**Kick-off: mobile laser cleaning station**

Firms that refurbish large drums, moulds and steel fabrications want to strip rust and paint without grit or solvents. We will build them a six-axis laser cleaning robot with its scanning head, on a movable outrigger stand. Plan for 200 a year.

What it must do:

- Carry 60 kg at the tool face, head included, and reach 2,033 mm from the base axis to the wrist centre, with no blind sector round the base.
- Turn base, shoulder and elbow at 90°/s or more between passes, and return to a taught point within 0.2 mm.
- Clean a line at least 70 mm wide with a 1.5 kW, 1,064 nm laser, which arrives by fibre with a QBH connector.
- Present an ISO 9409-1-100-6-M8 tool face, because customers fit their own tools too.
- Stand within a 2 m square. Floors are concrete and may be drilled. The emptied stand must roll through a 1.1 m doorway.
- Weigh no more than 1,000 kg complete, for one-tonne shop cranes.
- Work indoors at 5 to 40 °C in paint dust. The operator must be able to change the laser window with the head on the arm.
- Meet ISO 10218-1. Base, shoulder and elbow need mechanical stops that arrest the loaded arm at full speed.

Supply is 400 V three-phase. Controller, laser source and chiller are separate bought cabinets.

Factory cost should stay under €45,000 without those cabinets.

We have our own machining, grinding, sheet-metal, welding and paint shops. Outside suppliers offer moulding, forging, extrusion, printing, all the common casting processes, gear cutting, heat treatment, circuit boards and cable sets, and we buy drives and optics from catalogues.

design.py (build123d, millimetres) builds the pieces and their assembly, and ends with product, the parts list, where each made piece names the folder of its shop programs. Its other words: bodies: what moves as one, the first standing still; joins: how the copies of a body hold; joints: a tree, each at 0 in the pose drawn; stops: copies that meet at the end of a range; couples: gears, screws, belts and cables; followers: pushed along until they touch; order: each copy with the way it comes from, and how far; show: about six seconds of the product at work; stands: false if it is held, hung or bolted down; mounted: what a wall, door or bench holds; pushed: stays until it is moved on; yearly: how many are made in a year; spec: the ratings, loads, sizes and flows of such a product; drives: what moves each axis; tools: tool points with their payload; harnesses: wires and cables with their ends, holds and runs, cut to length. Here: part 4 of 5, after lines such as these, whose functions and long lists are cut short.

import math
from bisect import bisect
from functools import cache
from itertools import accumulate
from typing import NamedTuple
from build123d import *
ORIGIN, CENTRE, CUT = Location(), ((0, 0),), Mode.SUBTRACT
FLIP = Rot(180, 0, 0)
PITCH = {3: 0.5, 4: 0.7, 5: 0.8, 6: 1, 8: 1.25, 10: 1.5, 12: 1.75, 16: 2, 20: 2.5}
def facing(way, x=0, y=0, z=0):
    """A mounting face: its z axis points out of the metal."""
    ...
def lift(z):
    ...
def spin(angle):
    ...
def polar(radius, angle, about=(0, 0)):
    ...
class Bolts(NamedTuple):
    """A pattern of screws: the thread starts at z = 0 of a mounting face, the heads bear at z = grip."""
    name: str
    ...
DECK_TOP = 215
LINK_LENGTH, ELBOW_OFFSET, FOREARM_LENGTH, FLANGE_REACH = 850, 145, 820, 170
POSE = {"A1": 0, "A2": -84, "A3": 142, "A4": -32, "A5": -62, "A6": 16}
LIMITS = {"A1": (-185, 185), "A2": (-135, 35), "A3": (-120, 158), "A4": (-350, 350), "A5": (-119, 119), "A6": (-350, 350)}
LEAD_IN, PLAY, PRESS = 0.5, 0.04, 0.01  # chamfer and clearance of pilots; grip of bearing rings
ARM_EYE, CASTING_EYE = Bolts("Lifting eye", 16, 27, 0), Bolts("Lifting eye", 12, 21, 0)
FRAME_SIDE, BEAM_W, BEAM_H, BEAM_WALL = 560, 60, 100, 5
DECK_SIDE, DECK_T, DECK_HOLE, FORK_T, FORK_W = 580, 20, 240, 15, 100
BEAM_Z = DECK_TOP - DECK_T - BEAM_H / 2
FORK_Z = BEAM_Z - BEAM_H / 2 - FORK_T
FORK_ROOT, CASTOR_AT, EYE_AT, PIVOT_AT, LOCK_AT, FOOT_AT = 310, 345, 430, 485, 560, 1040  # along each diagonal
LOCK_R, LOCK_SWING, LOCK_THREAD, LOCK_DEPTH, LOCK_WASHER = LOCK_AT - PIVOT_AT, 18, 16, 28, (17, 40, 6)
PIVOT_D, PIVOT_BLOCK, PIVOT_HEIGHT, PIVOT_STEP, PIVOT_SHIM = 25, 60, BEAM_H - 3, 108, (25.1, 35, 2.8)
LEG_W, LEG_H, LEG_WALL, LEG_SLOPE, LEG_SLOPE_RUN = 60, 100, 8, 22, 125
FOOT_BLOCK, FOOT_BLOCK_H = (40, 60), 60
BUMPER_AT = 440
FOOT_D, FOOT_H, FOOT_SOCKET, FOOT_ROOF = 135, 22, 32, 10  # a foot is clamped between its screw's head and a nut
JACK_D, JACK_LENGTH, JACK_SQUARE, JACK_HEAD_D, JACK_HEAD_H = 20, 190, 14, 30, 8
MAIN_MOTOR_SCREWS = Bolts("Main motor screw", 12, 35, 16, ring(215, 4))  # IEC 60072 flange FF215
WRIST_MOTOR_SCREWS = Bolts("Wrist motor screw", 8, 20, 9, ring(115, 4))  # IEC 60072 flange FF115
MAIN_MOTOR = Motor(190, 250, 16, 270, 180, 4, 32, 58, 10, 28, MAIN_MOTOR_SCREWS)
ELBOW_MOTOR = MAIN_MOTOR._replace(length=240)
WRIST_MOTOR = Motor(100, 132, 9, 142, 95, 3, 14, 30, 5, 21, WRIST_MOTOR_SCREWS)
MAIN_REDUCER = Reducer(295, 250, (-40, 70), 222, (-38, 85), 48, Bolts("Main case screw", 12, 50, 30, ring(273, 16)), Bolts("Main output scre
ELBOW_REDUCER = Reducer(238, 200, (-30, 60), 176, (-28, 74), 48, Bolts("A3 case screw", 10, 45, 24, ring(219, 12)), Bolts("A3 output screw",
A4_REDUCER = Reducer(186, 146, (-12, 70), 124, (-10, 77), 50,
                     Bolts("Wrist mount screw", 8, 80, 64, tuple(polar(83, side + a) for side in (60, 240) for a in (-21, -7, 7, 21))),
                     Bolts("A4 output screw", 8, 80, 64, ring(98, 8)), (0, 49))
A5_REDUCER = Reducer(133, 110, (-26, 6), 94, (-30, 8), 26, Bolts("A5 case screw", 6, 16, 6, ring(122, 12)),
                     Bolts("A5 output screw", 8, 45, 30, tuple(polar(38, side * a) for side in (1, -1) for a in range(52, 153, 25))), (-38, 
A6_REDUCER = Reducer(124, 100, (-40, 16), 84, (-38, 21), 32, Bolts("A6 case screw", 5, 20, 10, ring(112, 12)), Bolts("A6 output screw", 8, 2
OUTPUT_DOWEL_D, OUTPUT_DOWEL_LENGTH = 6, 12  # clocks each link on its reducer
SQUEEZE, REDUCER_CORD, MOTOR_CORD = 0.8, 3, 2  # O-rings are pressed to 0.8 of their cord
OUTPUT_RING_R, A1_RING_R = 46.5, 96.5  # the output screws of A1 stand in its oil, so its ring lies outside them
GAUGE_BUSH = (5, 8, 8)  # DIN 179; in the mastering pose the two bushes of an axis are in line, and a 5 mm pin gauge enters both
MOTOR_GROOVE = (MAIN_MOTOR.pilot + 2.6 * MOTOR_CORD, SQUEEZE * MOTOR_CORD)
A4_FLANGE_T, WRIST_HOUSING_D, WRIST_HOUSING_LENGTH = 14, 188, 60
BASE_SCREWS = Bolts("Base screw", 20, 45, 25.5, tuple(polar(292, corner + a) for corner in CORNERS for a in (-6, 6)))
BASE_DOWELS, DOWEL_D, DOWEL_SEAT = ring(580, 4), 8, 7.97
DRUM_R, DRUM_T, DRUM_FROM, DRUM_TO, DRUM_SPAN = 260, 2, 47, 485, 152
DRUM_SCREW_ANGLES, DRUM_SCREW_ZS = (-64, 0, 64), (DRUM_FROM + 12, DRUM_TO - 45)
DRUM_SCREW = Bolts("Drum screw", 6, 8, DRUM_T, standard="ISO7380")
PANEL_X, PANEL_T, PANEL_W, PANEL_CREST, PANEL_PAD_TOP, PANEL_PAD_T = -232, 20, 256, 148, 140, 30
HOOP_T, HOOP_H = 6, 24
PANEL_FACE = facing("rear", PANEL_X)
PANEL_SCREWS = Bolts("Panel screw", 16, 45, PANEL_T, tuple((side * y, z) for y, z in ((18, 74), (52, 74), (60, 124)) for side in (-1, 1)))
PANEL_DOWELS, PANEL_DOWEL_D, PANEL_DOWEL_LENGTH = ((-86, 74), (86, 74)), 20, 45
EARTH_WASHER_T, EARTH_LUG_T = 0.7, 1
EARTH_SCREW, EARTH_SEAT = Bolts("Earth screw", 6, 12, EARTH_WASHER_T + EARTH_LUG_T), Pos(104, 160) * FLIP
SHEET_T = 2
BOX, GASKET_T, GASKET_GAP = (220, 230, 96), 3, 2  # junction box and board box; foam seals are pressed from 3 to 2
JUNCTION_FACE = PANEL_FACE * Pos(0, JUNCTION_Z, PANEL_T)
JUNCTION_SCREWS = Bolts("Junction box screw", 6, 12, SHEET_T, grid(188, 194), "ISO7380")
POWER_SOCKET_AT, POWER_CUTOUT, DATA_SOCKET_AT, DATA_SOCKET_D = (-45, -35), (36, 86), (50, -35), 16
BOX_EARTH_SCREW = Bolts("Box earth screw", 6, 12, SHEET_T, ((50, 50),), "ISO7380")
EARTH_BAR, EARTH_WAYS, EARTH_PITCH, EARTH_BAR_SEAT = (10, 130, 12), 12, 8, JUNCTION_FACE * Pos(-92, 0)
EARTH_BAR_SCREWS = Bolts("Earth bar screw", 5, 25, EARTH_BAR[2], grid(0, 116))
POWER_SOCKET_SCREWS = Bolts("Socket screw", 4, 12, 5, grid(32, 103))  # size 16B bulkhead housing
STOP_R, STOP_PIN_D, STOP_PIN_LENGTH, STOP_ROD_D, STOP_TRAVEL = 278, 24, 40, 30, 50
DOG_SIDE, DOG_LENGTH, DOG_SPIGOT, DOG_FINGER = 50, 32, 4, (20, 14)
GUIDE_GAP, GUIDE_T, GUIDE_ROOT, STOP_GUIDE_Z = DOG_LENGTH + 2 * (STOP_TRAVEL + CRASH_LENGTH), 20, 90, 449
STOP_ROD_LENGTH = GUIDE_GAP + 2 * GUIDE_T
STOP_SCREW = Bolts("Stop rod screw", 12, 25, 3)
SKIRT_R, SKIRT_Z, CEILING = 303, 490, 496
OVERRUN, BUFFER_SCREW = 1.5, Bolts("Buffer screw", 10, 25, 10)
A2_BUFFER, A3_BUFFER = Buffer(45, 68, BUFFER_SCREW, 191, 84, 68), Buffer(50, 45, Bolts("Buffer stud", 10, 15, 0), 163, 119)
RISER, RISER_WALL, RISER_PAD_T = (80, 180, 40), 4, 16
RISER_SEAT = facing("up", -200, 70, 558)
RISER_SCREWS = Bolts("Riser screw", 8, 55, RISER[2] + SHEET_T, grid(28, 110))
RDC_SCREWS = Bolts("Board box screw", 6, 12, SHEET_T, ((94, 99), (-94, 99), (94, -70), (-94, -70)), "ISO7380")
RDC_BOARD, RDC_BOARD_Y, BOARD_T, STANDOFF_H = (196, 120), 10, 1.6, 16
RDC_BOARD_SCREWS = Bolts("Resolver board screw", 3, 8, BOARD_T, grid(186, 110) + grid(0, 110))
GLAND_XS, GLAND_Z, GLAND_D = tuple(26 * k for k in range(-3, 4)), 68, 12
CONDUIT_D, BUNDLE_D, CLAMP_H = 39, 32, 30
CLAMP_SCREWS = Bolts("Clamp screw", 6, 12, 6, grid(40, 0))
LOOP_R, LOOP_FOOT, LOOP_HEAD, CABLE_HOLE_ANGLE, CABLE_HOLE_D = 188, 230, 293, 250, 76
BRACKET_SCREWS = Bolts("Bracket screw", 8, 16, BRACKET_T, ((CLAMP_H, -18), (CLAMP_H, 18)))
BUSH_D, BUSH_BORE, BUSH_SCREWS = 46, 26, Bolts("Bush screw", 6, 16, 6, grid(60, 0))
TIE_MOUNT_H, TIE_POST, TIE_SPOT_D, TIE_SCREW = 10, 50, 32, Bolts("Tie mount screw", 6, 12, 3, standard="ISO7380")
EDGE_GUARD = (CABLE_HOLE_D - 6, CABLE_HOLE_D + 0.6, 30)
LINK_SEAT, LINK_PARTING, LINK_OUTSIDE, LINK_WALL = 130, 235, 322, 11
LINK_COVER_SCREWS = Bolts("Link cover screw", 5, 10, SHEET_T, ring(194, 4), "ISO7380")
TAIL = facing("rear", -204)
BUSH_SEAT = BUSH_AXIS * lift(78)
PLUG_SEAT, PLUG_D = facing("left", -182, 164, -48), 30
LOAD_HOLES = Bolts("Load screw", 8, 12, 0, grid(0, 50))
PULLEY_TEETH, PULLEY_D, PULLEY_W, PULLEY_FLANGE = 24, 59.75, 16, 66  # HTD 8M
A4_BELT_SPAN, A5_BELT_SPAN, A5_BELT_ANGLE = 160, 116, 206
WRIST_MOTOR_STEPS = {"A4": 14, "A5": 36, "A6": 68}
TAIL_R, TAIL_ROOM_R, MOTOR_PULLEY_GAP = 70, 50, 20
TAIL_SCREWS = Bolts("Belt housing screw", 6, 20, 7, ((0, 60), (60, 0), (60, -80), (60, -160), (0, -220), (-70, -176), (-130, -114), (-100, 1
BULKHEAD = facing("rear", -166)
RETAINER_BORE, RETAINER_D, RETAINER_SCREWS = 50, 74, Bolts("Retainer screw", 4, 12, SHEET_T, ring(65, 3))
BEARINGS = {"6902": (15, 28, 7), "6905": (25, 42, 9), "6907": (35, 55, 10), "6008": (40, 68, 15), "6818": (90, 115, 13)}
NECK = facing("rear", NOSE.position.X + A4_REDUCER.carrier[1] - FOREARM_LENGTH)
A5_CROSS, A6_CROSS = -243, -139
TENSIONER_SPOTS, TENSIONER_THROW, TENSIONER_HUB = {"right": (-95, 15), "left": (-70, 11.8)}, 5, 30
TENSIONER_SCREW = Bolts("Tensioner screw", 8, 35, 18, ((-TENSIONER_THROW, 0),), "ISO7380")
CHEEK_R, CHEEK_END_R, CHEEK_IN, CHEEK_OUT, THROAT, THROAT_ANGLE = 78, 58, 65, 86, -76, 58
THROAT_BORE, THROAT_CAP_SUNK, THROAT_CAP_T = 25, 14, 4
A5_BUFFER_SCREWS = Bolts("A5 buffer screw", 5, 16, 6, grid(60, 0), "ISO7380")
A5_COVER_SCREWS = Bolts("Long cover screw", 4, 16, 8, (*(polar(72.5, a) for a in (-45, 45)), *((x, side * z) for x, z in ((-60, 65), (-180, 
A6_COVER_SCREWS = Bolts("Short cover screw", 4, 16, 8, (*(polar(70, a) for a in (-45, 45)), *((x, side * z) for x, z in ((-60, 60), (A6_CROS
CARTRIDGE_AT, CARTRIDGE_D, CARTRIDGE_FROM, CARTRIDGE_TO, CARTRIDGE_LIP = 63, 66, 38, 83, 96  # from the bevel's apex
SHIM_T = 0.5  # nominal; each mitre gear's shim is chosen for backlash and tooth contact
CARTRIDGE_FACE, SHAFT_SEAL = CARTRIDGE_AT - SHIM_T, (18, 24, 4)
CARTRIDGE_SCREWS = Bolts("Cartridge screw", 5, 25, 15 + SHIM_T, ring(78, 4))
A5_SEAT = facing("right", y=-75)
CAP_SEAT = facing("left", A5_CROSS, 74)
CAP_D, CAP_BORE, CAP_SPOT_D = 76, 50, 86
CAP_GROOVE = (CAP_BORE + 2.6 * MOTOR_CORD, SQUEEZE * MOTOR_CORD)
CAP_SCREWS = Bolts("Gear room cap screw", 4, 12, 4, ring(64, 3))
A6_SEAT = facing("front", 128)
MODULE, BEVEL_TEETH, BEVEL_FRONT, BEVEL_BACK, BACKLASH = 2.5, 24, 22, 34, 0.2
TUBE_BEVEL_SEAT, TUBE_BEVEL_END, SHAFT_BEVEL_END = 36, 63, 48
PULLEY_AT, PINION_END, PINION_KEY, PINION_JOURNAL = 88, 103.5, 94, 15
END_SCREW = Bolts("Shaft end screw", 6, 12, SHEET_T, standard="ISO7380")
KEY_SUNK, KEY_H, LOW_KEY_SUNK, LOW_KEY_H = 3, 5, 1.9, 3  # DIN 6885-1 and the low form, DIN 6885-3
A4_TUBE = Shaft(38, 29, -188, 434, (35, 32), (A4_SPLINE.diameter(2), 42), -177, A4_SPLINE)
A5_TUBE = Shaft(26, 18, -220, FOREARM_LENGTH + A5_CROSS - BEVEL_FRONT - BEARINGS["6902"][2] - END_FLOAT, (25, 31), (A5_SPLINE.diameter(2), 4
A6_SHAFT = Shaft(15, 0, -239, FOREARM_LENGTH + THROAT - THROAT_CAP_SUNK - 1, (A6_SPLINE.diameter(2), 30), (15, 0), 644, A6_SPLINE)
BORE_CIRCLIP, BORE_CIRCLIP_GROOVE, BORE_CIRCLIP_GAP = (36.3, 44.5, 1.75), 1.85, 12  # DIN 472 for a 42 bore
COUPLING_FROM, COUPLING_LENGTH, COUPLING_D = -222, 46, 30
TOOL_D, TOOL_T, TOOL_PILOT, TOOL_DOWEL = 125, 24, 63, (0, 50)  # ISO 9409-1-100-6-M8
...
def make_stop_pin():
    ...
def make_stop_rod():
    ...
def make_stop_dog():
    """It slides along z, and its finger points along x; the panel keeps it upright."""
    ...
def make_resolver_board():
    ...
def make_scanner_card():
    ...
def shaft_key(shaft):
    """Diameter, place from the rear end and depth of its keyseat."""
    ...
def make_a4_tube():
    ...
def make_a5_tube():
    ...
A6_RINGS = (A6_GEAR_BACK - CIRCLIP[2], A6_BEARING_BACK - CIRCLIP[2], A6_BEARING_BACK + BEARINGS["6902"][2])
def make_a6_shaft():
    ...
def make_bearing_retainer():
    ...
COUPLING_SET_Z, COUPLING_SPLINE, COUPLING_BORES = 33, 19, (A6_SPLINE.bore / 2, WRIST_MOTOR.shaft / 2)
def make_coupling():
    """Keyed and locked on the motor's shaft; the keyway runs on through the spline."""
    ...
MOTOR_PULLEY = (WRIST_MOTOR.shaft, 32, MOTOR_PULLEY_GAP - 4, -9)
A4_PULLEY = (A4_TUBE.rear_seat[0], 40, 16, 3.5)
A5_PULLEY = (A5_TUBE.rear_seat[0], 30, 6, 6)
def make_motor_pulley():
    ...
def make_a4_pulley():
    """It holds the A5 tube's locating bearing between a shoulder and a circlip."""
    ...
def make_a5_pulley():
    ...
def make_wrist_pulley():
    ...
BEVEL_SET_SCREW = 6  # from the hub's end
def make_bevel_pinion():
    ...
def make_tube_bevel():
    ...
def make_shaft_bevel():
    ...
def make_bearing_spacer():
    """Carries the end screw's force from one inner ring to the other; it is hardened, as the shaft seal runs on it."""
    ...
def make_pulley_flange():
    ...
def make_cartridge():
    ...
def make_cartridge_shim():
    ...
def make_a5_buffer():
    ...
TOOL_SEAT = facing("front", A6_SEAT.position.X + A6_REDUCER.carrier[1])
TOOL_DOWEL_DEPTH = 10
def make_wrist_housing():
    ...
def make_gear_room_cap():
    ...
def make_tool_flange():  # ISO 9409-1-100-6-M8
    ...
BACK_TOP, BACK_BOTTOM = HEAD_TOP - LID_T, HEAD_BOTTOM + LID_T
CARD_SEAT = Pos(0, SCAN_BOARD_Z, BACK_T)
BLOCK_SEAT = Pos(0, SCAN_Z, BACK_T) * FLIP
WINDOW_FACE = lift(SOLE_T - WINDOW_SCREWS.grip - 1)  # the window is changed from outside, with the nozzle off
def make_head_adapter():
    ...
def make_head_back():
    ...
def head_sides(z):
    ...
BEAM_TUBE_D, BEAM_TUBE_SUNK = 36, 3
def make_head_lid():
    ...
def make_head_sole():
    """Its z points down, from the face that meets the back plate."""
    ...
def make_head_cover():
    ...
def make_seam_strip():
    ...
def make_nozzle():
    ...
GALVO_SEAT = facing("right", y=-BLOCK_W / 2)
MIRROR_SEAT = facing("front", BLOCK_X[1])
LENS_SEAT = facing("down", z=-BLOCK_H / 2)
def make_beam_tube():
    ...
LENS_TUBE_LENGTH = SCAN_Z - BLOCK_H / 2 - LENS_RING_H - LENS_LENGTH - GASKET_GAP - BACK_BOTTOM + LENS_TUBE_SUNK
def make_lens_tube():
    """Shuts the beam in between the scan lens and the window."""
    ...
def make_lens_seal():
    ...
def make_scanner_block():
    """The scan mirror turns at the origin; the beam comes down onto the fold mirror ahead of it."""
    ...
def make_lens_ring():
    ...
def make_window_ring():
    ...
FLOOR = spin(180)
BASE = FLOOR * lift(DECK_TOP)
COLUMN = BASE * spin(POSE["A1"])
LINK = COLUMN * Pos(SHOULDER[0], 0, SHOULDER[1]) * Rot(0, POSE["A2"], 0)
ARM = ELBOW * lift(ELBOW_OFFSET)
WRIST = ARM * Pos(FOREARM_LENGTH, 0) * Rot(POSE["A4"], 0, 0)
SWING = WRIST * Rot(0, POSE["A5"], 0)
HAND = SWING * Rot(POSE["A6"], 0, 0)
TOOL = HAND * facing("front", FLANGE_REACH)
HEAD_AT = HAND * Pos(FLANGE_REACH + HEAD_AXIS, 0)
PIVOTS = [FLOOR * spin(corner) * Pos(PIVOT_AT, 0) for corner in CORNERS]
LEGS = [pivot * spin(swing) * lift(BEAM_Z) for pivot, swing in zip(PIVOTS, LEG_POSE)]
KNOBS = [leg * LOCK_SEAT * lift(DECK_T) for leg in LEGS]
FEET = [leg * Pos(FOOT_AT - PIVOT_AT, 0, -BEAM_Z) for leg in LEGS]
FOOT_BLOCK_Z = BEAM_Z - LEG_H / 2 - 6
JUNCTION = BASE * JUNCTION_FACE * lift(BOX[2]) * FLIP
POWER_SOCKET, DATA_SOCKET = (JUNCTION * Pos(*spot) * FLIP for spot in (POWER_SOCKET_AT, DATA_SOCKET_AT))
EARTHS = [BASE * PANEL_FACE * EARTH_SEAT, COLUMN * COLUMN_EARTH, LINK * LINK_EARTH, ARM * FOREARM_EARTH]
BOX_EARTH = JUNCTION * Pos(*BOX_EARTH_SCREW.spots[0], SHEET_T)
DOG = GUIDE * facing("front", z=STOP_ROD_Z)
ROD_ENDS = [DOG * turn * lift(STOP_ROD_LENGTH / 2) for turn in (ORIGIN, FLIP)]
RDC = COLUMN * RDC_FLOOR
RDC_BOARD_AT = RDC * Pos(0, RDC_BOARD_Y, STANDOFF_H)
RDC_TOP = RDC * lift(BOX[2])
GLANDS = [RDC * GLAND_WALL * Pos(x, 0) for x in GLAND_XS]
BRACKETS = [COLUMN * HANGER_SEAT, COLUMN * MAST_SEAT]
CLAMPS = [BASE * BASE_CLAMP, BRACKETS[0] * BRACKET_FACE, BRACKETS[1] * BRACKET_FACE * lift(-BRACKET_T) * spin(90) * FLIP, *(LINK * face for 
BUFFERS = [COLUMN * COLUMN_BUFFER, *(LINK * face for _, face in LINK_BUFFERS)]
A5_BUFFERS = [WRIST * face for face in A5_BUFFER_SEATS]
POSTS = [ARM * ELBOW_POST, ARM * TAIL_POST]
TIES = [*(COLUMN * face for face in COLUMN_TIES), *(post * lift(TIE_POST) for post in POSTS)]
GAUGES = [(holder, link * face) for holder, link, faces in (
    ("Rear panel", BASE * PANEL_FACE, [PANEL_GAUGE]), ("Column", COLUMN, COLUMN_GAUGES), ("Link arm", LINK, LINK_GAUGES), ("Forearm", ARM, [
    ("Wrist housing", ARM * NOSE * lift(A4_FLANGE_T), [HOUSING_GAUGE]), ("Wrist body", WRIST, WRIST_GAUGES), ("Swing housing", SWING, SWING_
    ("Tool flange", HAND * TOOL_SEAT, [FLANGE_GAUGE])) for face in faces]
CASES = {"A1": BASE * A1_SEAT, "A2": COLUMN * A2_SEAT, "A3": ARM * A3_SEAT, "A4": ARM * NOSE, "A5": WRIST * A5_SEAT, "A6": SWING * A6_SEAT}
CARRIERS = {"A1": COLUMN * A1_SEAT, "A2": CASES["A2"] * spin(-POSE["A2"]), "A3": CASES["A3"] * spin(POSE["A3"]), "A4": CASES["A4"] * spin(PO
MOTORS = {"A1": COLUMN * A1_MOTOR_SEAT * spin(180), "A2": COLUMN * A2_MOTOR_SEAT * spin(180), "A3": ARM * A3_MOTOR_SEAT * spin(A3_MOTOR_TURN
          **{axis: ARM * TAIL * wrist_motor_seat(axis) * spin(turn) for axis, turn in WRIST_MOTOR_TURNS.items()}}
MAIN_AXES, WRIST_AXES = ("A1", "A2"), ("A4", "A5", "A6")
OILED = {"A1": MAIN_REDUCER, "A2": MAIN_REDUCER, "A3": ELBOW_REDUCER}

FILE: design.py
REDUCERS = {**OILED, "A4": A4_REDUCER, "A5": A5_REDUCER, "A6": A6_REDUCER}
OUTPUTS = {axis: CARRIERS[axis] * output_face(reducer) for axis, reducer in REDUCERS.items()}

# A tooth of each driven mitre gear stands in a gap of its mate.
HALF_TOOTH = 180 / BEVEL_TEETH
APEXES = [WRIST * facing("right", A5_CROSS), WRIST * facing("left", A6_CROSS), SWING * facing("left"), SWING * facing("front")]
PINIONS = [apex * spin(turn) for apex, turn in zip(APEXES, (HALF_TOOTH, HALF_TOOTH, HALF_TOOTH, 0))]
A5_INPUT = WRIST * facing("right")
KEYED_ENDS = [*PINIONS, A5_INPUT]
WRIST_PULLEYS = [end * lift(PULLEY_AT) for end in (*PINIONS[:3], A5_INPUT)]
SHAFT_LINE = ARM * facing("front") * spin(POSE["A4"])
BACKWARD = Rot(180, 0, 0)
A4_PULLEY_AT, A5_PULLEY_AT = (SHAFT_LINE * lift(TAIL.position.X - WRIST_MOTOR_STEPS[axis] + MOTOR_PULLEY_GAP + PULLEY_W) * BACKWARD for axis in ("A4", "A5"))
MOTOR_PULLEYS = [MOTORS[axis] * FLIP * lift(MOTOR_PULLEY_GAP) for axis in ("A4", "A5")]
COUPLING_AT = SHAFT_LINE * lift(COUPLING_FROM) * BACKWARD
TUBE_BEVEL_AT, SHAFT_BEVEL_AT = (SHAFT_LINE * lift(FOREARM_LENGTH + cross) * BACKWARD for cross in (A5_CROSS, A6_CROSS))
A6_ROTOR = SHAFT_LINE * lift(TAIL.position.X - WRIST_MOTOR_STEPS["A6"]) * BACKWARD
SET_SCREW = 8
SET_SCREWS = [place * facing("rear", -hole / 2 - SET_SCREW, 0, z) for place, hole, z in (
    (SHAFT_BEVEL_AT, A6_SHAFT.stock, SHAFT_BEVEL_END - BEVEL_SET_SCREW), (A4_PULLEY_AT, A4_PULLEY[0], A4_PULLEY[3]),
    (A5_PULLEY_AT, A5_PULLEY[0], A5_PULLEY[3]), (COUPLING_AT, WRIST_MOTOR.shaft, COUPLING_SET_Z), *((place, MOTOR_PULLEY[0], MOTOR_PULLEY[3]) for place in MOTOR_PULLEYS))]


def key_of(shaft):
    diameter, _, sunk = shaft_key(shaft)
    return SHAFT_LINE * facing("front", diameter / 2 - sunk, 0, shaft.key)


KEYS = [end * facing("front", 7.5 - KEY_SUNK, 0, PINION_KEY) for end in KEYED_ENDS] + [key_of(A6_SHAFT)]
LOW_KEYS = [key_of(A4_TUBE), key_of(A5_TUBE)]
SMALL_BEARINGS = [*(apex * lift(z) for apex in APEXES for z in (CARTRIDGE_FROM, CARTRIDGE_TO - 7)), TUBE_BEVEL_AT * lift(BEVEL_FRONT), WRIST * THROAT_FACE * lift(-THROAT_BORE)]
BEARING_AT = {"6905": A4_PULLEY_AT * lift(PULLEY_W - BEARINGS["6905"][2]), "6907": ARM * BULKHEAD * FLIP, "6008": TUBE_BEVEL_AT * lift(TUBE_BEVEL_SEAT), "6818": APEXES[2] * lift(CARTRIDGE_AT)}
COVERS = [WRIST * facing(way) * lift(CHEEK_OUT) for way in ("right", "left")]
TENSIONERS = [WRIST * tensioner_seat(way) for way in TENSIONER_SPOTS]

BACK = TOOL * lift(ADAPTER_T)
LID = HEAD_AT * lift(BACK_TOP)
SOLE = HEAD_AT * lift(BACK_BOTTOM) * FLIP
WINDOW, LENS_TUBE = SOLE * WINDOW_FACE, SOLE * lift(LENS_TUBE_SUNK) * FLIP
BLOCK = HEAD_AT * lift(SCAN_Z)
COLLIMATOR = LID * Pos(BEAM_OFFSET, 0, LID_T)
CARD = BACK * CARD_SEAT
AIR_INLET, AIR_JET = LID * Pos(*AIR_INLET_AT, LID_T), SOLE * Pos(*AIR_JET_AT) * FLIP
HEAD_SOCKET = LID * Pos(*HEAD_SOCKET_AT, LID_T)


def main_input(axis, reducer):
    motor = (CASES[axis].inverse() * MOTORS[axis]).position.Z
    way = 1 if motor > 0 else -1
    return make_reducer_input(reducer, round(motor) - way * 8, -way * 24, MAIN_MOTOR.shaft, MAIN_MOTOR.shaft_length - 6, MAIN_MOTOR.key)


def keyed_to(axis):
    """The reducer's frame, turned so that its x lies along the motor's key."""
    key = (CASES[axis].inverse() * MOTORS[axis]).x_axis.direction
    return CASES[axis] * spin(math.degrees(math.atan2(key.Y, key.X)))


def each(places, piece):
    return [place * piece for place in places]


if __name__ == "__main__":
    assembly = Compound(children=[
        *each([FLOOR * spin(a) * Pos(0, (BEAM_W - FRAME_SIDE) / 2, BEAM_Z) for a in (0, 90, 180, 270)], make_stand_beam()),  # Stand beam
        BASE * make_stand_deck(),  # Stand deck-1
        *each([pivot * lift(FORK_Z) for pivot in PIVOTS], make_fork_plate()),  # Fork plate
        *each(LEGS, make_outrigger()),  # Outrigger
        *each([leg * LEG_SLOPE_FACE for leg in LEGS], make_outrigger_cap()),  # Outrigger cap
        *each(LEGS, make_pivot_block()),  # Pivot block
        *each([pivot * lift(FORK_Z + FORK_T) for pivot in PIVOTS], make_sleeve(*PIVOT_SHIM)),  # Pivot shim
        *each([foot * lift(FOOT_BLOCK_Z) for foot in FEET], make_foot_block()),  # Foot block
        *each([pivot * lift(DECK_TOP) for pivot in PIVOTS], make_pivot_pin()),  # Pivot pin
        *each([pivot * lift(FORK_Z) * FLIP for pivot in PIVOTS], make_nut(20, 30, 18)),  # Pivot nut
        *each(KNOBS, make_lock_knob()),  # Lock knob
        *each(KNOBS, make_sleeve(*LOCK_WASHER)),  # Clamp washer
        *each([knob * lift(LOCK_WASHER[2]) for knob in KNOBS], make_nut(LOCK_THREAD, 24, 14.8)),  # Clamp nut
        *each([foot * lift(FOOT_ROOF - JACK_HEAD_H) for foot in FEET], make_levelling_screw()),  # Levelling screw
        *each([foot * lift(z) for z in (FOOT_BLOCK_Z + FOOT_BLOCK_H, FOOT_H) for foot in FEET], make_nut(JACK_D, 30, 10)),  # Lock nut
        *each(FEET, make_foot()),  # Foot
        *each([pivot * Pos(CASTOR_AT - PIVOT_AT, 0, FORK_Z) * spin(-60) for pivot in PIVOTS], make_castor()),  # Castor
        PIVOTS[1] * Pos(EYE_AT - PIVOT_AT, 0, DECK_TOP) * spin(75) * make_eye_bolt(),  # Eye bolt-1
        LEGS[0] * Pos(BUMPER_AT, 0, -LEG_H / 2) * make_bumper(),  # Bumper-1

        BASE * make_base_frame(),  # Base frame-1
        *BASE_SCREWS.on(BASE),  # Base screw
        *each([BASE * Pos(*spot, -16) for spot in BASE_DOWELS[::2]] + [TOOL * Pos(*TOOL_DOWEL, -TOOL_DOWEL_DEPTH)], make_dowel(DOWEL_D, 32)),  # Dowel
        BASE * PANEL_FACE * make_rear_panel(),  # Rear panel-1
        *each([*EARTHS, BOX_EARTH], make_sleeve(6.4, 11, EARTH_WASHER_T)),  # Earth lock washer
        *BOX_EARTH_SCREW._replace(spots=CENTRE).on(BOX_EARTH * FLIP),  # Box earth screw
        BOX_EARTH * lift(EARTH_SCREW.grip) * make_nut(6, 10, 5.2),  # Earth nut-1
        *EARTH_SCREW.on(*EARTHS),  # Earth screw
        *PANEL_SCREWS.on(BASE * PANEL_FACE),  # Panel screw
        *each([BASE * PANEL_FACE * Pos(*spot, PANEL_T - PANEL_DOWEL_LENGTH) for spot in PANEL_DOWELS], make_dowel(PANEL_DOWEL_D, PANEL_DOWEL_LENGTH)),  # Panel dowel
        BASE * EARTH_BAR_SEAT * make_earth_bar(),  # Earth bar-1
        *EARTH_BAR_SCREWS.on(BASE * EARTH_BAR_SEAT),  # Earth bar screw
        BASE * lift(DRUM_SCREW_ZS[1] - HOOP_H / 2) * make_drum_hoop(),  # Drum hoop-1
        *each([BASE * lift(DRUM_FROM) * spin(a) for a in DRUM_SCREW_WAYS[1::3]], make_drum_half()),  # Drum half
        *DRUM_SCREW.on(*(BASE * radial(DRUM_R, a, z) for a in DRUM_SCREW_WAYS for z in DRUM_SCREW_ZS)),  # Drum screw
        JUNCTION * make_junction_box(),  # Junction box-1
        *each([box * spin(a) * facing("front", BOX[0] / 2 - SHEET_T) for box in (JUNCTION, RDC) for a in (0, 180)], make_box_end()),  # Box end
        *each([BASE * JUNCTION_FACE, RDC_TOP * lift(-GASKET_T)], make_box_gasket()),  # Box gasket
        *each([BASE * JUNCTION_FACE * Pos(*spot) for spot in JUNCTION_SCREWS.spots], make_stud_pillar(BOX[2] - SHEET_T)),  # Junction box pillar
        *JUNCTION_SCREWS.on(BASE * JUNCTION_FACE * lift(BOX[2] - SHEET_T)),  # Junction box screw
        POWER_SOCKET * make_power_socket(),  # Motor cable socket-1
        *POWER_SOCKET_SCREWS.on(POWER_SOCKET),  # Socket screw
        *each([POWER_SOCKET * Pos(*spot, -SHEET_T) * FLIP for spot in POWER_SOCKET_SCREWS.spots], make_nut(4, 7, 3.2)),  # Socket nut
        DATA_SOCKET * make_m12_socket(),  # Data socket-1
        DATA_SOCKET * lift(-SHEET_T) * FLIP * make_nut(DATA_SOCKET_D, 19, 3),  # Data socket nut-1
        *each([DOG * lift(z) for z in (GUIDE_GAP / 2, -STOP_ROD_LENGTH / 2)], make_stop_guide()),  # Stop guide
        ROD_ENDS[0] * FLIP * make_stop_rod(),  # Stop rod-1
        *each([DOG * turn * lift(DOG_LENGTH / 2) for turn in (ORIGIN, FLIP)], make_crash_buffer()),  # Crash buffer
        DOG * make_stop_dog(),  # Stop dog-1
        *each(ROD_ENDS, make_sleeve(13, 37, STOP_SCREW.grip)),  # Stop rod washer
        *STOP_SCREW.on(*ROD_ENDS),  # Stop rod screw

        *each([CASES[a] for a in MAIN_AXES], make_reducer_case(MAIN_REDUCER)),  # Main reducer case
        *each([CARRIERS[a] for a in MAIN_AXES], make_reducer_carrier(MAIN_REDUCER)),  # Main reducer carrier
        *each([CASES[a] * lift(z) for a in MAIN_AXES for z, _ in reducer_races(MAIN_REDUCER)[:2]], make_main_bearing(MAIN_REDUCER)),  # Main reducer bearing
        *each([CASES[a] * lift(reducer_races(MAIN_REDUCER)[2][0]) for a in MAIN_AXES], make_lip_seal(MAIN_REDUCER)),  # Main reducer lip seal
        *each([CASES[a] * o_ring_place(MAIN_REDUCER)[0] for a in MAIN_AXES], make_o_ring(o_ring_place(MAIN_REDUCER)[1])),  # Main reducer O-ring
        keyed_to("A1") * main_input("A1", MAIN_REDUCER),  # A1 input gear-1
        keyed_to("A2") * main_input("A2", MAIN_REDUCER),  # A2 input gear-1
        *MAIN_REDUCER.case_bolts.on(*(CASES[a] for a in MAIN_AXES)),  # Main case screw
        *MAIN_REDUCER.output_bolts.on(*(CARRIERS[a] * lift(MAIN_REDUCER.carrier[1]) for a in MAIN_AXES)),  # Main output screw
        *each([MOTORS[a] for a in MAIN_AXES], make_motor_stator(MAIN_MOTOR)),  # Main motor stator
        *each([MOTORS[a] for a in MAIN_AXES], make_motor_rotor(MAIN_MOTOR)),  # Main motor rotor
        *each([MOTORS[a] for a in MAIN_AXES], make_motor_brake(MAIN_MOTOR)),  # Main motor brake
        *each([MOTORS[a] for a in MAIN_AXES], make_motor_resolver(MAIN_MOTOR)),  # Main motor resolver
        *each([MOTORS[a] * lift(-MOTOR_GROOVE[1] / 2) for a in OILED], make_o_ring((MAIN_MOTOR.pilot + MOTOR_CORD) / 2, MOTOR_CORD)),  # Motor O-ring
        OUTPUTS["A1"] * lift(-SQUEEZE * REDUCER_CORD / 2) * make_o_ring(A1_RING_R),  # A1 output O-ring-1
        *each([OUTPUTS[a] * lift(-SQUEEZE * REDUCER_CORD / 2) for a in ("A2", "A3")], make_o_ring(OUTPUT_RING_R)),  # Output O-ring
        *each([OUTPUTS[a] * Pos(*unit.dowel, -OUTPUT_DOWEL_LENGTH / 2) for a, unit in REDUCERS.items()], make_dowel(OUTPUT_DOWEL_D, OUTPUT_DOWEL_LENGTH)),  # Output dowel
        *each([face * lift(-1) * FLIP for _, face in GAUGES], make_sleeve(GAUGE_BUSH[0], GAUGE_BUSH[1] + PRESS, GAUGE_BUSH[2])),  # Gauge bush
        *MAIN_MOTOR_SCREWS.on(MOTORS["A1"], MOTORS["A2"], MOTORS["A3"]),  # Main motor screw

        COLUMN * make_column(),  # Column-1
        COLUMN * Pos(STOP_R, 0, SKIRT_Z) * make_stop_pin(),  # Stop pin-1
        *each(BUFFERS[:2], make_block_buffer(A2_BUFFER)),  # Stop buffer
        *BUFFER_SCREW.on(*BUFFERS[:2]),  # Buffer screw
        *each(BUFFERS[2:], make_buffer(A3_BUFFER)),  # A3 stop buffer
        *each([link * face * lift(-2) for link, faces in ((BASE, BASE_OIL), (COLUMN, COLUMN_OIL), (ARM, FOREARM_OIL), (LINK, LINK_OIL), (WRIST, WRIST_OIL), (SWING, SWING_OIL))
               for face in faces], make_set_screw(OIL_PLUG_D, OIL_PLUG_LENGTH)),  # Oil plug
        COLUMN * RISER_SEAT * make_riser(),  # Riser-1
        *each([COLUMN * RISER_SEAT * Pos(*spot, RISER_WALL) for spot in RISER_SCREWS.spots], make_sleeve(9, 16, RISER[2] - 2 * RISER_WALL)),  # Riser spacer
        *RISER_SCREWS.on(COLUMN * RISER_SEAT),  # Riser screw
        RDC * make_board_box(),  # Board box-1
        RDC_TOP * lift(SHEET_T) * Rot(0, 180, 0) * make_board_box_lid(),  # Board box lid-1
        *each([RDC * Pos(*spot, SHEET_T) for spot in RDC_SCREWS.spots], make_pillar(BOX[2] - SHEET_T)),  # Board box pillar
        *RDC_SCREWS.on(RDC * lift(SHEET_T) * Rot(0, 180, 0), RDC_TOP),  # Board box screw
        *each([RDC * Pos(x, y + RDC_BOARD_Y) for x, y in RDC_BOARD_SCREWS.spots], make_sleeve(3, STANDOFF_D, STANDOFF_H)),  # Standoff
        RDC_BOARD_AT * make_resolver_board(),  # Resolver board-1
        *RDC_BOARD_SCREWS.on(RDC_BOARD_AT),  # Resolver board screw
        *each(GLANDS, make_gland()),  # Gland
        *each([gland * lift(-SHEET_T) * FLIP for gland in GLANDS], make_nut(GLAND_D, 15, 3)),  # Gland nut
        *each(BRACKETS, make_clamp_bracket()),  # Clamp bracket
        *BRACKET_SCREWS.on(*BRACKETS),  # Bracket screw
        *each(CLAMPS[:2], make_conduit_clamp(BUNDLE_D)),  # Bundle clamp
        *each(CLAMPS[2:], make_conduit_clamp(CONDUIT_D)),  # Conduit clamp
        *CLAMP_SCREWS.on(*CLAMPS),  # Clamp screw
        COLUMN * Pos(*polar(LOOP_R, CABLE_HOLE_ANGLE), CEILING - 1) * make_sleeve(*EDGE_GUARD),  # Edge guard-1
        *each(POSTS, make_stud_pillar(TIE_POST)),  # Tie post
        *each(TIES, make_tie_mount()),  # Tie mount
        *TIE_SCREW.on(*TIES),  # Tie mount screw

        LINK * make_link_arm(),  # Link arm-1
        *each([LINK * link_hub(x) * lift(LINK_OUTSIDE) for x in (0, LINK_LENGTH)], make_link_cover()),  # Link cover
        *LINK_COVER_SCREWS.on(*(LINK * link_hub(x) * lift(LINK_OUTSIDE) for x in (0, LINK_LENGTH))),  # Link cover screw

        ARM * make_forearm(),  # Forearm-1
        CASES["A3"] * make_reducer_case(ELBOW_REDUCER),  # A3 reducer case-1
        CARRIERS["A3"] * make_reducer_carrier(ELBOW_REDUCER),  # A3 reducer carrier-1
        *each([CASES["A3"] * lift(z) for z, _ in reducer_races(ELBOW_REDUCER)[:2]], make_main_bearing(ELBOW_REDUCER)),  # A3 reducer bearing
        CASES["A3"] * lift(reducer_races(ELBOW_REDUCER)[2][0]) * make_lip_seal(ELBOW_REDUCER),  # A3 reducer lip seal-1
        CASES["A3"] * o_ring_place(ELBOW_REDUCER)[0] * make_o_ring(o_ring_place(ELBOW_REDUCER)[1]),  # A3 reducer O-ring-1
        keyed_to("A3") * main_input("A3", ELBOW_REDUCER),  # A3 input gear-1
        *ELBOW_REDUCER.case_bolts.on(CASES["A3"]),  # A3 case screw
        *ELBOW_REDUCER.output_bolts.on(CARRIERS["A3"] * lift(ELBOW_REDUCER.carrier[1])),  # A3 output screw
        MOTORS["A3"] * make_motor_stator(ELBOW_MOTOR),  # A3 motor stator-1
        MOTORS["A3"] * make_motor_rotor(ELBOW_MOTOR),  # A3 motor rotor-1
        MOTORS["A3"] * make_motor_brake(ELBOW_MOTOR),  # A3 motor brake-1
        MOTORS["A3"] * make_motor_resolver(ELBOW_MOTOR),  # A3 motor resolver-1
        ARM * BUSH_SEAT * make_conduit_bush(),  # Conduit bush-1
        *BUSH_SCREWS.on(ARM * BUSH_SEAT),  # Bush screw
        ARM * PLUG_SEAT * make_belt_room_plug(),  # Belt room plug-1
        ARM * TAIL * make_belt_housing(),  # Belt housing-1
        *TAIL_SCREWS.on(ARM * TAIL),  # Belt housing screw
        *each([MOTORS[a] for a in WRIST_AXES], make_motor_stator(WRIST_MOTOR)),  # Wrist motor stator
        *each([MOTORS["A4"], MOTORS["A5"], A6_ROTOR], make_motor_rotor(WRIST_MOTOR)),  # Wrist motor rotor
        *each([MOTORS[a] for a in WRIST_AXES], make_motor_brake(WRIST_MOTOR)),  # Wrist motor brake
        *each([MOTORS[a] for a in WRIST_AXES], make_motor_resolver(WRIST_MOTOR)),  # Wrist motor resolver
        *WRIST_MOTOR_SCREWS.on(*(MOTORS[a] for a in WRIST_AXES)),  # Wrist motor screw
        *each(MOTOR_PULLEYS, make_motor_pulley()),  # Motor pulley
        A4_PULLEY_AT * make_a4_pulley(),  # A4 pulley-1
        A5_PULLEY_AT * make_a5_pulley(),  # A5 pulley-1
        ARM * TAIL * lift(WRIST_MOTOR_STEPS["A4"] - MOTOR_PULLEY_GAP - PULLEY_W) * spin(-90) * make_belt(A4_BELT_SPAN),  # A4 belt-1
        ARM * TAIL * lift(WRIST_MOTOR_STEPS["A5"] - MOTOR_PULLEY_GAP - PULLEY_W) * spin(A5_BELT_ANGLE) * make_belt(A5_BELT_SPAN),  # A5 belt-1
        COUPLING_AT * make_coupling(),  # Coupling-1
        SHAFT_LINE * lift(A4_TUBE.rear) * make_a4_tube(),  # A4 tube-1
        SHAFT_LINE * lift(A5_TUBE.rear) * make_a5_tube(),  # A5 tube-1
        SHAFT_LINE * lift(A6_SHAFT.rear) * make_a6_shaft(),  # A6 shaft-1
        *each([SHAFT_LINE * lift(A6_SHAFT.rear + z) for z in A6_RINGS], make_circlip()),  # Circlip
        SHAFT_BEVEL_AT * lift(SHAFT_BEVEL_END) * make_sleeve(15.1, 21, SHIM_T),  # Shaft bevel shim-1
        TUBE_BEVEL_AT * lift(TUBE_BEVEL_SEAT - SHIM_T) * make_sleeve(40.1, 47, SHIM_T),  # Tube bevel shim-1
        ARM * BULKHEAD * make_bearing_retainer(),  # Bearing retainer-1
        *RETAINER_SCREWS.on(ARM * BULKHEAD),  # Retainer screw
        *each(KEYS, make_key(KEY_H)),  # Key
        *each(LOW_KEYS, make_key(LOW_KEY_H)),  # Low key
        *each(SET_SCREWS, make_set_screw(5, SET_SCREW)),  # Set screw
        *each(SMALL_BEARINGS, make_bearing_ring("6902", False)),  # Bearing 6902 inner
        *each(SMALL_BEARINGS, make_bearing_ring("6902", True)),  # Bearing 6902 outer
        BEARING_AT["6905"] * make_bearing_ring("6905", False),  # Bearing 6905 inner-1
        BEARING_AT["6905"] * make_bearing_ring("6905", True),  # Bearing 6905 outer-1
        A4_PULLEY_AT * lift(PULLEY_W) * make_circlip(BORE_CIRCLIP, BORE_CIRCLIP_GAP),  # Bore circlip-1
        BEARING_AT["6907"] * make_bearing_ring("6907", False),  # Bearing 6907 inner-1
        BEARING_AT["6907"] * make_bearing_ring("6907", True),  # Bearing 6907 outer-1
        BEARING_AT["6008"] * make_bearing_ring("6008", False),  # Bearing 6008 inner-1
        BEARING_AT["6008"] * make_bearing_ring("6008", True),  # Bearing 6008 outer-1
        BEARING_AT["6818"] * make_bearing_ring("6818", False),  # Bearing 6818 inner-1
        BEARING_AT["6818"] * make_bearing_ring("6818", True),  # Bearing 6818 outer-1

        CASES["A4"] * make_reducer_case(A4_REDUCER),  # A4 reducer case-1
        CARRIERS["A4"] * make_reducer_carrier(A4_REDUCER),  # A4 reducer carrier-1
        CARRIERS["A4"] * make_a4_reducer_input(),  # A4 input gear-1
        CASES["A4"] * lift(A4_FLANGE_T) * make_wrist_housing(),  # Wrist housing-1
        *A4_REDUCER.case_bolts.on(CASES["A4"]),  # Wrist mount screw
        *A4_REDUCER.output_bolts.on(WRIST * NECK),  # A4 output screw
        WRIST * make_wrist_body(),  # Wrist body-1
        WRIST * THROAT_FACE * lift(-THROAT_CAP_SUNK) * make_throat_cap(),  # Throat cap-1
        *each(A5_BUFFERS, make_a5_buffer()),  # A5 buffer
        *A5_BUFFER_SCREWS.on(*A5_BUFFERS),  # A5 buffer screw
        TUBE_BEVEL_AT * make_tube_bevel(),  # Tube bevel-1
        SHAFT_BEVEL_AT * make_shaft_bevel(),  # Shaft bevel-1
        *each(PINIONS, make_bevel_pinion()),  # Bevel pinion
        *each([apex * lift(CARTRIDGE_AT) for apex in APEXES], make_cartridge()),  # Cartridge
        *each([apex * lift(CARTRIDGE_FACE) for apex in APEXES], make_cartridge_shim()),  # Cartridge shim
        *CARTRIDGE_SCREWS.on(*(apex * lift(CARTRIDGE_FACE) for apex in APEXES)),  # Cartridge screw
        *each([apex * lift(CARTRIDGE_FROM + BEARINGS["6902"][2] + 2) for apex in APEXES], make_shaft_seal()),  # Shaft seal
        *each([apex * lift(CARTRIDGE_FROM + BEARINGS["6902"][2]) for apex in APEXES], make_bearing_spacer()),  # Bearing spacer
        *each(WRIST_PULLEYS, make_wrist_pulley()),  # Wrist pulley
        *each([pulley * lift(PULLEY_W) for pulley in WRIST_PULLEYS], make_pulley_flange()),  # Pulley flange
        PINIONS[3] * lift(PULLEY_AT + PULLEY_W) * make_sleeve(6.4, 20, END_SCREW.grip),  # Shaft end washer-1
        *END_SCREW.on(*(end * lift(PULLEY_AT + PULLEY_W) for end in KEYED_ENDS)),  # Shaft end screw
        A5_INPUT * lift(PULLEY_AT) * make_belt(A5_CROSS, TENSIONER_SPOTS["right"]),  # A5 wrist belt-1
        WRIST * facing("left", y=PULLEY_AT) * make_belt(A6_CROSS, TENSIONER_SPOTS["left"]),  # A6 wrist belt-1
        *each(TENSIONERS, make_tensioner_hub()),  # Tensioner hub
        *each([face * lift(PULLEY_AT - CHEEK_OUT) for face in TENSIONERS], make_tensioner_wheel()),  # Tensioner wheel
        *TENSIONER_SCREW.on(*TENSIONERS),  # Tensioner screw
        COVERS[0] * make_long_cover(),  # Long cover-1
        COVERS[1] * make_short_cover(),  # Short cover-1
        *A5_COVER_SCREWS.on(COVERS[0]),  # Long cover screw
        *A6_COVER_SCREWS.on(COVERS[1]),  # Short cover screw
        WRIST * CAP_SEAT * make_gear_room_cap(),  # Gear room cap-1
        WRIST * CAP_SEAT * lift(-CAP_GROOVE[1] / 2) * make_o_ring((CAP_BORE + MOTOR_CORD) / 2, MOTOR_CORD),  # Cap O-ring-1
        *CAP_SCREWS.on(WRIST * CAP_SEAT),  # Gear room cap screw
        CASES["A5"] * make_reducer_case(A5_REDUCER),  # A5 reducer case-1
        CARRIERS["A5"] * make_reducer_carrier(A5_REDUCER),  # A5 reducer carrier-1
        CASES["A5"] * make_a5_reducer_input(),  # A5 input gear-1
        *A5_REDUCER.case_bolts.on(CASES["A5"]),  # A5 case screw
        *A5_REDUCER.output_bolts.on(SWING * A5_OUTPUT),  # A5 output screw
        SWING * make_swing_housing(),  # Swing housing-1
        CASES["A6"] * make_reducer_case(A6_REDUCER),  # A6 reducer case-1
        CARRIERS["A6"] * make_reducer_carrier(A6_REDUCER),  # A6 reducer carrier-1
        CASES["A6"] * make_reducer_input(A6_REDUCER, CARTRIDGE_TO - A6_SEAT.position.X, 4, 15, PULLEY_AT + PULLEY_W - CARTRIDGE_TO),  # A6 input gear-1
        *A6_REDUCER.case_bolts.on(CASES["A6"]),  # A6 case screw
        HAND * TOOL_SEAT * make_tool_flange(),  # Tool flange-1
        *A6_REDUCER.output_bolts.on(HAND * TOOL_SEAT),  # A6 output screw

        TOOL * make_head_adapter(),  # Head adapter-1
        BACK * make_head_back(),  # Head back-1
        *TOOL_SCREWS.on(TOOL),  # Tool screw
        LID * make_head_lid(),  # Head lid-1
        SOLE * make_head_sole(),  # Head sole-1
        *HEAD_PLATE_SCREWS.on(LID, SOLE),  # Head plate screw
        *each([HEAD_AT * lift((HEAD_TOP + HEAD_BOTTOM) / 2) * turn for turn in (ORIGIN, FLIP)], make_head_cover()),  # Head cover
        *HEAD_COVER_SCREWS.on(*(HEAD_AT * head_sides(z)[side] for side in (0, 1) for z in (HEAD_TOP - LID_T / 2, HEAD_BOTTOM + LID_T / 2))),  # Head cover screw
        HEAD_AT * facing("rear", HEAD_DEPTH / 2, 0, (HEAD_TOP + HEAD_BOTTOM) / 2) * make_seam_strip(),  # Seam strip-1
        SOLE * lift(SOLE_T) * make_nozzle(),  # Nozzle-1
        *NOZZLE_SCREWS.on(SOLE * lift(SOLE_T)),  # Nozzle screw
        COLLIMATOR * make_collimator(),  # Collimator-1
        *COLLIMATOR_SCREWS.on(COLLIMATOR),  # Collimator screw
        BLOCK * Pos(BEAM_OFFSET, 0, BLOCK_H / 2 - BEAM_TUBE_SUNK) * make_beam_tube(),  # Beam tube-1
        BLOCK * make_scanner_block(),  # Scanner block-1
        *BLOCK_SCREWS.on(BACK * BLOCK_SEAT),  # Scanner block screw
        BLOCK * GALVO_SEAT * make_galvanometer(),  # Galvanometer-1
        BLOCK * GALVO_SEAT * spin(45) * make_scan_mirror(),  # Scan mirror-1
        BLOCK * MIRROR_SEAT * make_fold_mirror(),  # Fold mirror-1
        *GALVO_SCREWS.on(BLOCK * GALVO_SEAT, BLOCK * MIRROR_SEAT),  # Galvanometer screw
        BLOCK * LENS_SEAT * make_lens_ring(),  # Lens ring-1
        *LENS_RING_SCREWS.on(BLOCK * LENS_SEAT),  # Lens ring screw
        BLOCK * lift(-BLOCK_H / 2 - LENS_RING_H) * make_scan_lens(),  # Scan lens-1
        LENS_TUBE * make_lens_tube(),  # Lens tube-1
        LENS_TUBE * lift(LENS_TUBE_LENGTH) * make_lens_seal(),  # Lens seal-1
        WINDOW * lift(-WINDOW_T) * make_window(),  # Protective window-1
        WINDOW * lift(-(WINDOW_SEAT + WINDOW_T) / 2) * make_o_ring((WINDOW_D - WINDOW_CORD) / 2, WINDOW_CORD),  # Window O-ring-1
        WINDOW * make_window_ring(),  # Window ring-1
        *WINDOW_SCREWS.on(WINDOW),  # Window ring screw
        CARD * lift(CARD_SPACER) * make_scanner_card(),  # Scanner card-1
        *each([CARD * Pos(*spot) for spot in SCAN_BOARD_SCREWS.spots], make_sleeve(3.2, 6, CARD_SPACER)),  # Card spacer
        *SCAN_BOARD_SCREWS.on(CARD),  # Scanner card screw
        HEAD_SOCKET * make_m12_socket(),  # Head socket-1
        AIR_INLET * make_air_fitting(True),  # Air inlet-1
        AIR_JET * make_air_fitting(False),  # Air jet fitting-1
    ])


# ======== The product

ORANGE, BLACK, BLACK_ANODISED, ZINC = "#cf5a1c paint", "black paint", "#1c1c1e anodised aluminium", "zinc steel"
S235, S355, DC01, C45, CRMO = "mild steel S235", "structural steel S355", "steel DC01", "steel C45", "alloy steel 42CrMo4"
IRON, A356, AL6061 = "ductile iron", "aluminium A356", "aluminium 6061-T6"
RATIOS = {"A1": 161, "A2": 162, "A3": 141, "A4": 80, "A5": 81, "A6": 51}


def n(name, *numbers):
    return [f"{name}-{k}" for k in numbers or (1,)]


def upto(name, count):
    return n(name, *range(1, count + 1))


CLAMP_NAMES = upto("Bundle clamp", 2) + upto("Conduit clamp", 3)
LINK_BUFFER_NAMES = n("Stop buffer", 2) + upto("A3 stop buffer", 2)
END_PLATES = [*upto("Pulley flange", 3), "Shaft end washer-1", "Pulley flange-4"]


def made(material, finish, *names):
    return {name: {"folder": name.lower().replace(" ", "_"), "material": material, "finish": finish} for name in names}


def bought(what, finish, grams, material="steel", **more):
    return {"bought": what, "finish": finish, "material": material, "grams": grams, **more}


def thread(size, z0, z1, male=False, pitch=None, spot=(0, 0)):
    return {"male": male, "d": size, "pitch": pitch or PITCH[size], "from": [*spot, z0], "to": [*spot, z1]}


def output_threads(reducer):
    bolts, face = reducer.output_bolts, reducer.carrier[1]
    return [thread(bolts.size, face, face - bolts.thread_depth, spot=spot) for spot in bolts.spots]


def motor_pieces(name, what, grams):
    return {f"{name} motor {part}": bought(what, finish, round(grams * share))
            for part, finish, share in (("stator", BLACK, 0.62), ("rotor", "steel", 0.26), ("brake", "blackened steel", 0.1), ("resolver", "copper", 0.02))}


def at(place):
    return [round(v, 4) for v in place.position]


def out(place):
    return [round(v, 7) for v in place.z_axis.direction]


def along(place):
    return [round(v, 7) for v in place.x_axis.direction]


def put(copies, face=ORIGIN, travel=120):
    return {"put": copies, "from": out(face), "travel": travel}


def fasten(bolts, face, place=1, travel=150):
    return put(bolts.set(place), face, travel)


def group(name, steps, face=ORIGIN, travel=300):
    return [{"group": name, "steps": steps}, put(["@" + name], face, travel)]


def hinge(name, on, place, limits=None, moves=None, **more):
    return {"name": name, "type": "hinge", "on": on, "moves": moves or name, "at": at(place), "axis": out(place), **({"range": list(limits)} if limits else {}), **more}


def axis_joint(name, on, moves, place):
    return hinge(name, on, place, [limit - POSE[name] for limit in LIMITS[name]], moves)


def motor(name, k=1, parts=("stator", "rotor", "brake", "resolver")):
    return [f"{name} motor {part}-{k}" for part in parts]


def motor_case(name, k=1):
    return motor(name, k, ("stator", "brake", "resolver"))


def reducer_case(name, k=1):
    return [f"{name} reducer {part}-{k}" for part in ("case", "lip seal", "O-ring")] + n(f"{name} reducer bearing", 2 * k - 1, 2 * k)


def wrist_reducer(axis):
    return [f"{axis} reducer case-1", f"{axis} reducer carrier-1", f"{axis} input gear-1"]


def bearing(code, k=1):
    return [f"Bearing {code} inner-{k}", f"Bearing {code} outer-{k}"]


def cartridge_case(k):
    return n("Cartridge", k) + n("Cartridge shim", k) + n("Shaft seal", k) + n("Bearing 6902 outer", 2 * k - 1, 2 * k) + CARTRIDGE_SCREWS.set(k)


def shaft_end(k):
    return n("Key", k) + [END_PLATES[k - 1]] + END_SCREW.set(k)


def cartridge_rotor(k):
    return n("Bevel pinion", k) + n("Bearing spacer", k) + n("Bearing 6902 inner", 2 * k - 1, 2 * k) + shaft_end(k)


def cartridge_steps(k, *under):
    apex = APEXES[k - 1]
    return [put(n("Cartridge shim", k), apex), *under,
            *group(f"cartridge {k}", [put(n("Cartridge", k)), put(n("Shaft seal", k), apex * FLIP, 30), put(bearing("6902", 2 * k - 1), apex * FLIP, 20),
                                     put(n("Bearing spacer", k), apex, 50), put(bearing("6902", 2 * k), apex, 20),
                                     put(n("Bevel pinion", k), apex * FLIP, 80), put(n("Key", k), KEYS[k - 1], 50)], apex), fasten(CARTRIDGE_SCREWS, apex, k)]


def gauges(*holders):
    return [f"Gauge bush-{k}" for k, (holder, _) in enumerate(GAUGES, 1) if holder in holders]


def gauge_steps(name):
    return [put(n("Gauge bush", k), face, 20) for k, (holder, face) in enumerate(GAUGES, 1) if holder == name]


def dowel_step(k):
    return put(n("Output dowel", k), OUTPUTS[f"A{k}"], 30)


def tie_mount(k):
    return n("Tie post", k - 2) * (k > 2) + n("Tie mount", k) + TIE_SCREW.set(k)


def tie_steps(*numbers):
    return [put([name], TIES[k - 1], 40) for k in numbers for name in tie_mount(k)]


def circlip_step(k):
    return put(n("Circlip", k), SHAFT_LINE, 120)


def shaft_end_steps(k):
    return [put([END_PLATES[k - 1]], KEYED_ENDS[k - 1]), fasten(END_SCREW, KEYED_ENDS[k - 1], k)]


def set_screw_step(k):
    return put(n("Set screw", k), SET_SCREWS[k - 1], 16)


def clamp_steps(k):
    return [put([CLAMP_NAMES[k - 1]], CLAMPS[k - 1], 60), fasten(CLAMP_SCREWS, CLAMPS[k - 1], k, 60)]


def earth_point(k):
    return n("Earth lock washer", k) + EARTH_SCREW.set(k)


def earth_steps(k):
    return [put([name], EARTHS[k - 1]) for name in earth_point(k)]


def outrigger_steps(k):
    leg = LEGS[k - 1]
    return group(f"outrigger {k}", [put(n("Outrigger", k)), put(n("Pivot block", k), leg * facing("rear")), put(n("Outrigger cap", k), leg * LEG_SLOPE_FACE),
                                    put(n("Foot block", k), leg * facing("front")), *([put(n("Bumper"), FLIP)] if k == 1 else []),
                                    *group(f"foot {k}", [put(n("Levelling screw", k)), put(n("Foot", k), travel=200), put(n("Lock nut", k + 4), travel=200)], FLIP),
                                    put(n("Lock nut", k))], PIVOTS[k - 1] * facing("front"))


def lock_knob(k):
    return n("Lock knob", k) + n("Clamp nut", k) + n("Clamp washer", k)


MAIN_UNIT = "cycloidal reducer size 380, 162:1, 3,700 N m, with main bearings and seals"
A3_UNIT = "cycloidal reducer size 160, 141:1, 1,600 N m, with main bearings and seals"
A4_UNIT = "hollow cycloidal reducer size 140, 80:1, 265 N m, sealed, with crossed-roller bearing"
A5_UNIT = "flat cycloidal reducer size 25, 81:1, 245 N m, sealed, with main bearings"
A6_UNIT = "cycloidal reducer size 110, 51:1, 122 N m, sealed, with crossed-roller bearing"
GALVO_UNIT = "galvanometer scanner motor with mirror and position sensor, 20 mm beam, 3 ohm, 1 A, 3 A peak"
TENSIONER_UNIT = "belt tensioner, toothed idler 24-8M with sealed ball bearing on an eccentric hub"
SCREWS = [value for value in list(globals().values()) if isinstance(value, Bolts) and value not in (LOAD_HOLES, ARM_EYE, CASTING_EYE)] + [
    bolts for reducer in (MAIN_REDUCER, ELBOW_REDUCER, A4_REDUCER, A5_REDUCER, A6_REDUCER) for bolts in (reducer.case_bolts, reducer.output_bolts)]

pieces = {
    **made(S235, BLACK, "Stand beam", "Stand deck", "Fork plate", "Outrigger cap", "Foot block", "Drum hoop", "Riser", "Clamp bracket"),
    **made(S355, BLACK, "Outrigger", "Pivot block", "Rear panel", "Stop guide"),
    **made(C45, "blackened steel", "Pivot pin", "Levelling screw", "Foot"),
    **made(DC01, BLACK, "Drum half", "Junction box", "Board box", "Box end", "Board box lid"),
    **made(DC01, ORANGE, "Link cover"),
    **made(IRON, ORANGE, "Base frame", "Column", "Link arm"),
    **made(A356, ORANGE, "Forearm", "Belt housing", "Wrist body", "Long cover", "Short cover", "Swing housing"),
    **made(AL6061, ORANGE, "Wrist housing"),
    **made(CRMO, "blackened steel", "Stop pin", "Stop dog", "Stop rod", "Tool flange"),
    **made(C45, "steel", "A4 tube", "A5 tube", "Coupling", "Cartridge", "Bearing spacer"),
    **made(DC01, ZINC, "Pulley flange", "Bearing retainer"),
    **made(DC01, "steel", "Cartridge shim"),
    **made("rubber NBR", "black rubber", "A5 buffer"),
    **made("foam", "black rubber", "Box gasket", "Lens seal"),
    **made(CRMO, "steel", "A6 shaft"),
    **made(CRMO, "blackened steel", "Bevel pinion", "Tube bevel", "Shaft bevel"),
    **made("aluminium 7075-T6", "aluminium", "Motor pulley", "A4 pulley", "A5 pulley", "Wrist pulley"),
    **made(AL6061, "aluminium", "Gear room cap", "Head adapter", "Head back"),
    **made(AL6061, BLACK_ANODISED, "Head lid", "Beam tube", "Scanner block", "Lens ring", "Lens tube", "Window ring"),
    **made(AL6061, "#b3a58a anodised aluminium", "Head sole"),
    **made(AL6061, "#6b5330 anodised aluminium", "Nozzle"),
    **made("aluminium 5052-H32", "aluminium", "Head cover", "Seam strip"),
    **made("FR4", "green", "Resolver board", "Scanner card"),
    **made(S235, "blackened steel", "Crash buffer"),
    **{bolts.name: {"bought": f"{bolts.standard} M{bolts.size}x{bolts.length}"} for bolts in SCREWS},
    **{name: {"bought": what} for name, what in {
        "Pivot nut": "ISO4032 M20", "Lock nut": "ISO4035 M20", "Socket nut": "ISO4032 M4", "Earth nut": "ISO4032 M6", "Dowel": "ISO2338 8x32", "Set screw": "ISO4026 M5x8",
        "Standoff": "STANDOFF M3x16", "Clamp nut": "ISO4032 M16", "Output dowel": "ISO2338 6x12"}.items()},
    **{f"Bearing {code} {half}": bought(f"ball bearing {code}-2RS", "steel", grams // 2)
       for code, grams in (("6902", 16), ("6905", 42), ("6907", 74), ("6008", 190), ("6818", 280)) for half in ("inner", "outer")},
    **motor_pieces("Main", "AC servomotor 400 V, 4.9 kW at 3,000 rpm, stall 27 N m 16 A, 103 V per 1,000 rpm, flange 190, with 24 V 43 N m brake and resolver", 24000),
    **motor_pieces("A3", "AC servomotor 400 V, 3 kW at 3,000 rpm, stall 16 N m 10 A, 97 V per 1,000 rpm, flange 190, with 24 V 24 N m brake and resolver", 20000),
    **motor_pieces("Wrist", "AC servomotor 400 V 1 kW 3.5 N m 2.5 A, flange 100, with 24 V 5.5 N m brake and resolver", 5000),
    "Main reducer case": bought(MAIN_UNIT, "blackened steel", 13500),
    "Main reducer carrier": bought(MAIN_UNIT, "steel", 25500, threads=output_threads(MAIN_REDUCER)),
    "Main reducer bearing": bought(MAIN_UNIT, "chrome", 1800),
    "Main reducer lip seal": bought(MAIN_UNIT, "brown rubber", 70, "rubber FKM"),
    "Main reducer O-ring": bought(MAIN_UNIT, "black rubber", 10, "rubber FKM"),
    "A1 input gear": bought(MAIN_UNIT, "steel", 1600),
    "A2 input gear": bought(MAIN_UNIT, "steel", 1400),
    "A3 reducer case": bought(A3_UNIT, "blackened steel", 6800),
    "A3 reducer carrier": bought(A3_UNIT, "steel", 12000, threads=output_threads(ELBOW_REDUCER)),
    "A3 reducer bearing": bought(A3_UNIT, "chrome", 1200),
    "A3 reducer lip seal": bought(A3_UNIT, "brown rubber", 55, "rubber FKM"),
    "A3 reducer O-ring": bought(A3_UNIT, "black rubber", 8, "rubber FKM"),
    "A3 input gear": bought(A3_UNIT, "steel", 1100),
    "A4 reducer case": bought(A4_UNIT, ORANGE, 3200),
    "A4 reducer carrier": bought(A4_UNIT, "steel", 4700),
    "A4 input gear": bought(A4_UNIT, "steel", 600),
    "A5 reducer case": bought(A5_UNIT, "blackened steel", 900),
    "A5 reducer carrier": bought(A5_UNIT, "steel", 1750),
    "A5 input gear": bought(A5_UNIT, "steel", 180, threads=[thread(6, PINION_END + A5_SEAT.position.Y, PINION_END + A5_SEAT.position.Y - END_SCREW.thread_depth)]),
    "A6 reducer case": bought(A6_UNIT, "blackened steel", 1400),
    "A6 reducer carrier": bought(A6_UNIT, "steel", 2100, threads=output_threads(A6_REDUCER)),
    "A6 input gear": bought(A6_UNIT, "steel", 220),
    "A4 belt": bought("toothed belt HTD 512-8M-15", "black rubber", 45, "rubber"),
    "A5 belt": bought("toothed belt HTD 424-8M-15", "black rubber", 37, "rubber"),
    "A5 wrist belt": bought("toothed belt HTD 680-8M-15", "black rubber", 59, "rubber"),
    "A6 wrist belt": bought("toothed belt HTD 472-8M-15", "black rubber", 41, "rubber"),
    "Tensioner hub": bought(TENSIONER_UNIT, "steel", 120),
    "Tensioner wheel": bought(TENSIONER_UNIT, "aluminium", 65, "aluminium"),
    "Circlip": bought("retaining ring DIN 471 15 x 1", "blackened steel", 0.7, "spring steel", flexible=True),
    "Bore circlip": bought("retaining ring DIN 472 42 x 1.75", "blackened steel", 6, "spring steel", flexible=True),
    "Shaft bevel shim": bought("shim washer DIN 988 15 x 21 x 0.5", "steel", 0.7),
    "Tube bevel shim": bought("shim washer 40 x 47 x 0.5", "steel", 2),
    "Shaft seal": bought("radial shaft seal 18 x 24 x 4", "brown rubber", 2, "rubber FKM"),
    "Throat cap": bought("rubber-covered sealing end cap 28 x 4", "black rubber", 4, "rubber"),

    "Gauge bush": bought("hardened drill bush DIN 179 A 5 x 8", "steel", 2),
    "Key": bought("parallel key DIN 6885 A 5x5x14", "steel", 3),
    "Low key": bought("parallel key DIN 6885-3 A 5x3x14", "steel", 2),
    "Shaft end washer": bought("washer 6.4 x 20 x 2", ZINC, 4),
    "Earth lock washer": bought("serrated lock washer DIN 6798 A 6.4", ZINC, 0.3),
    "Stop rod washer": bought("washer ISO 7093 13 x 37 x 3", ZINC, 22),
    "Clamp washer": bought("heavy washer DIN 7349 17 x 40 x 6", "blackened steel", 48),
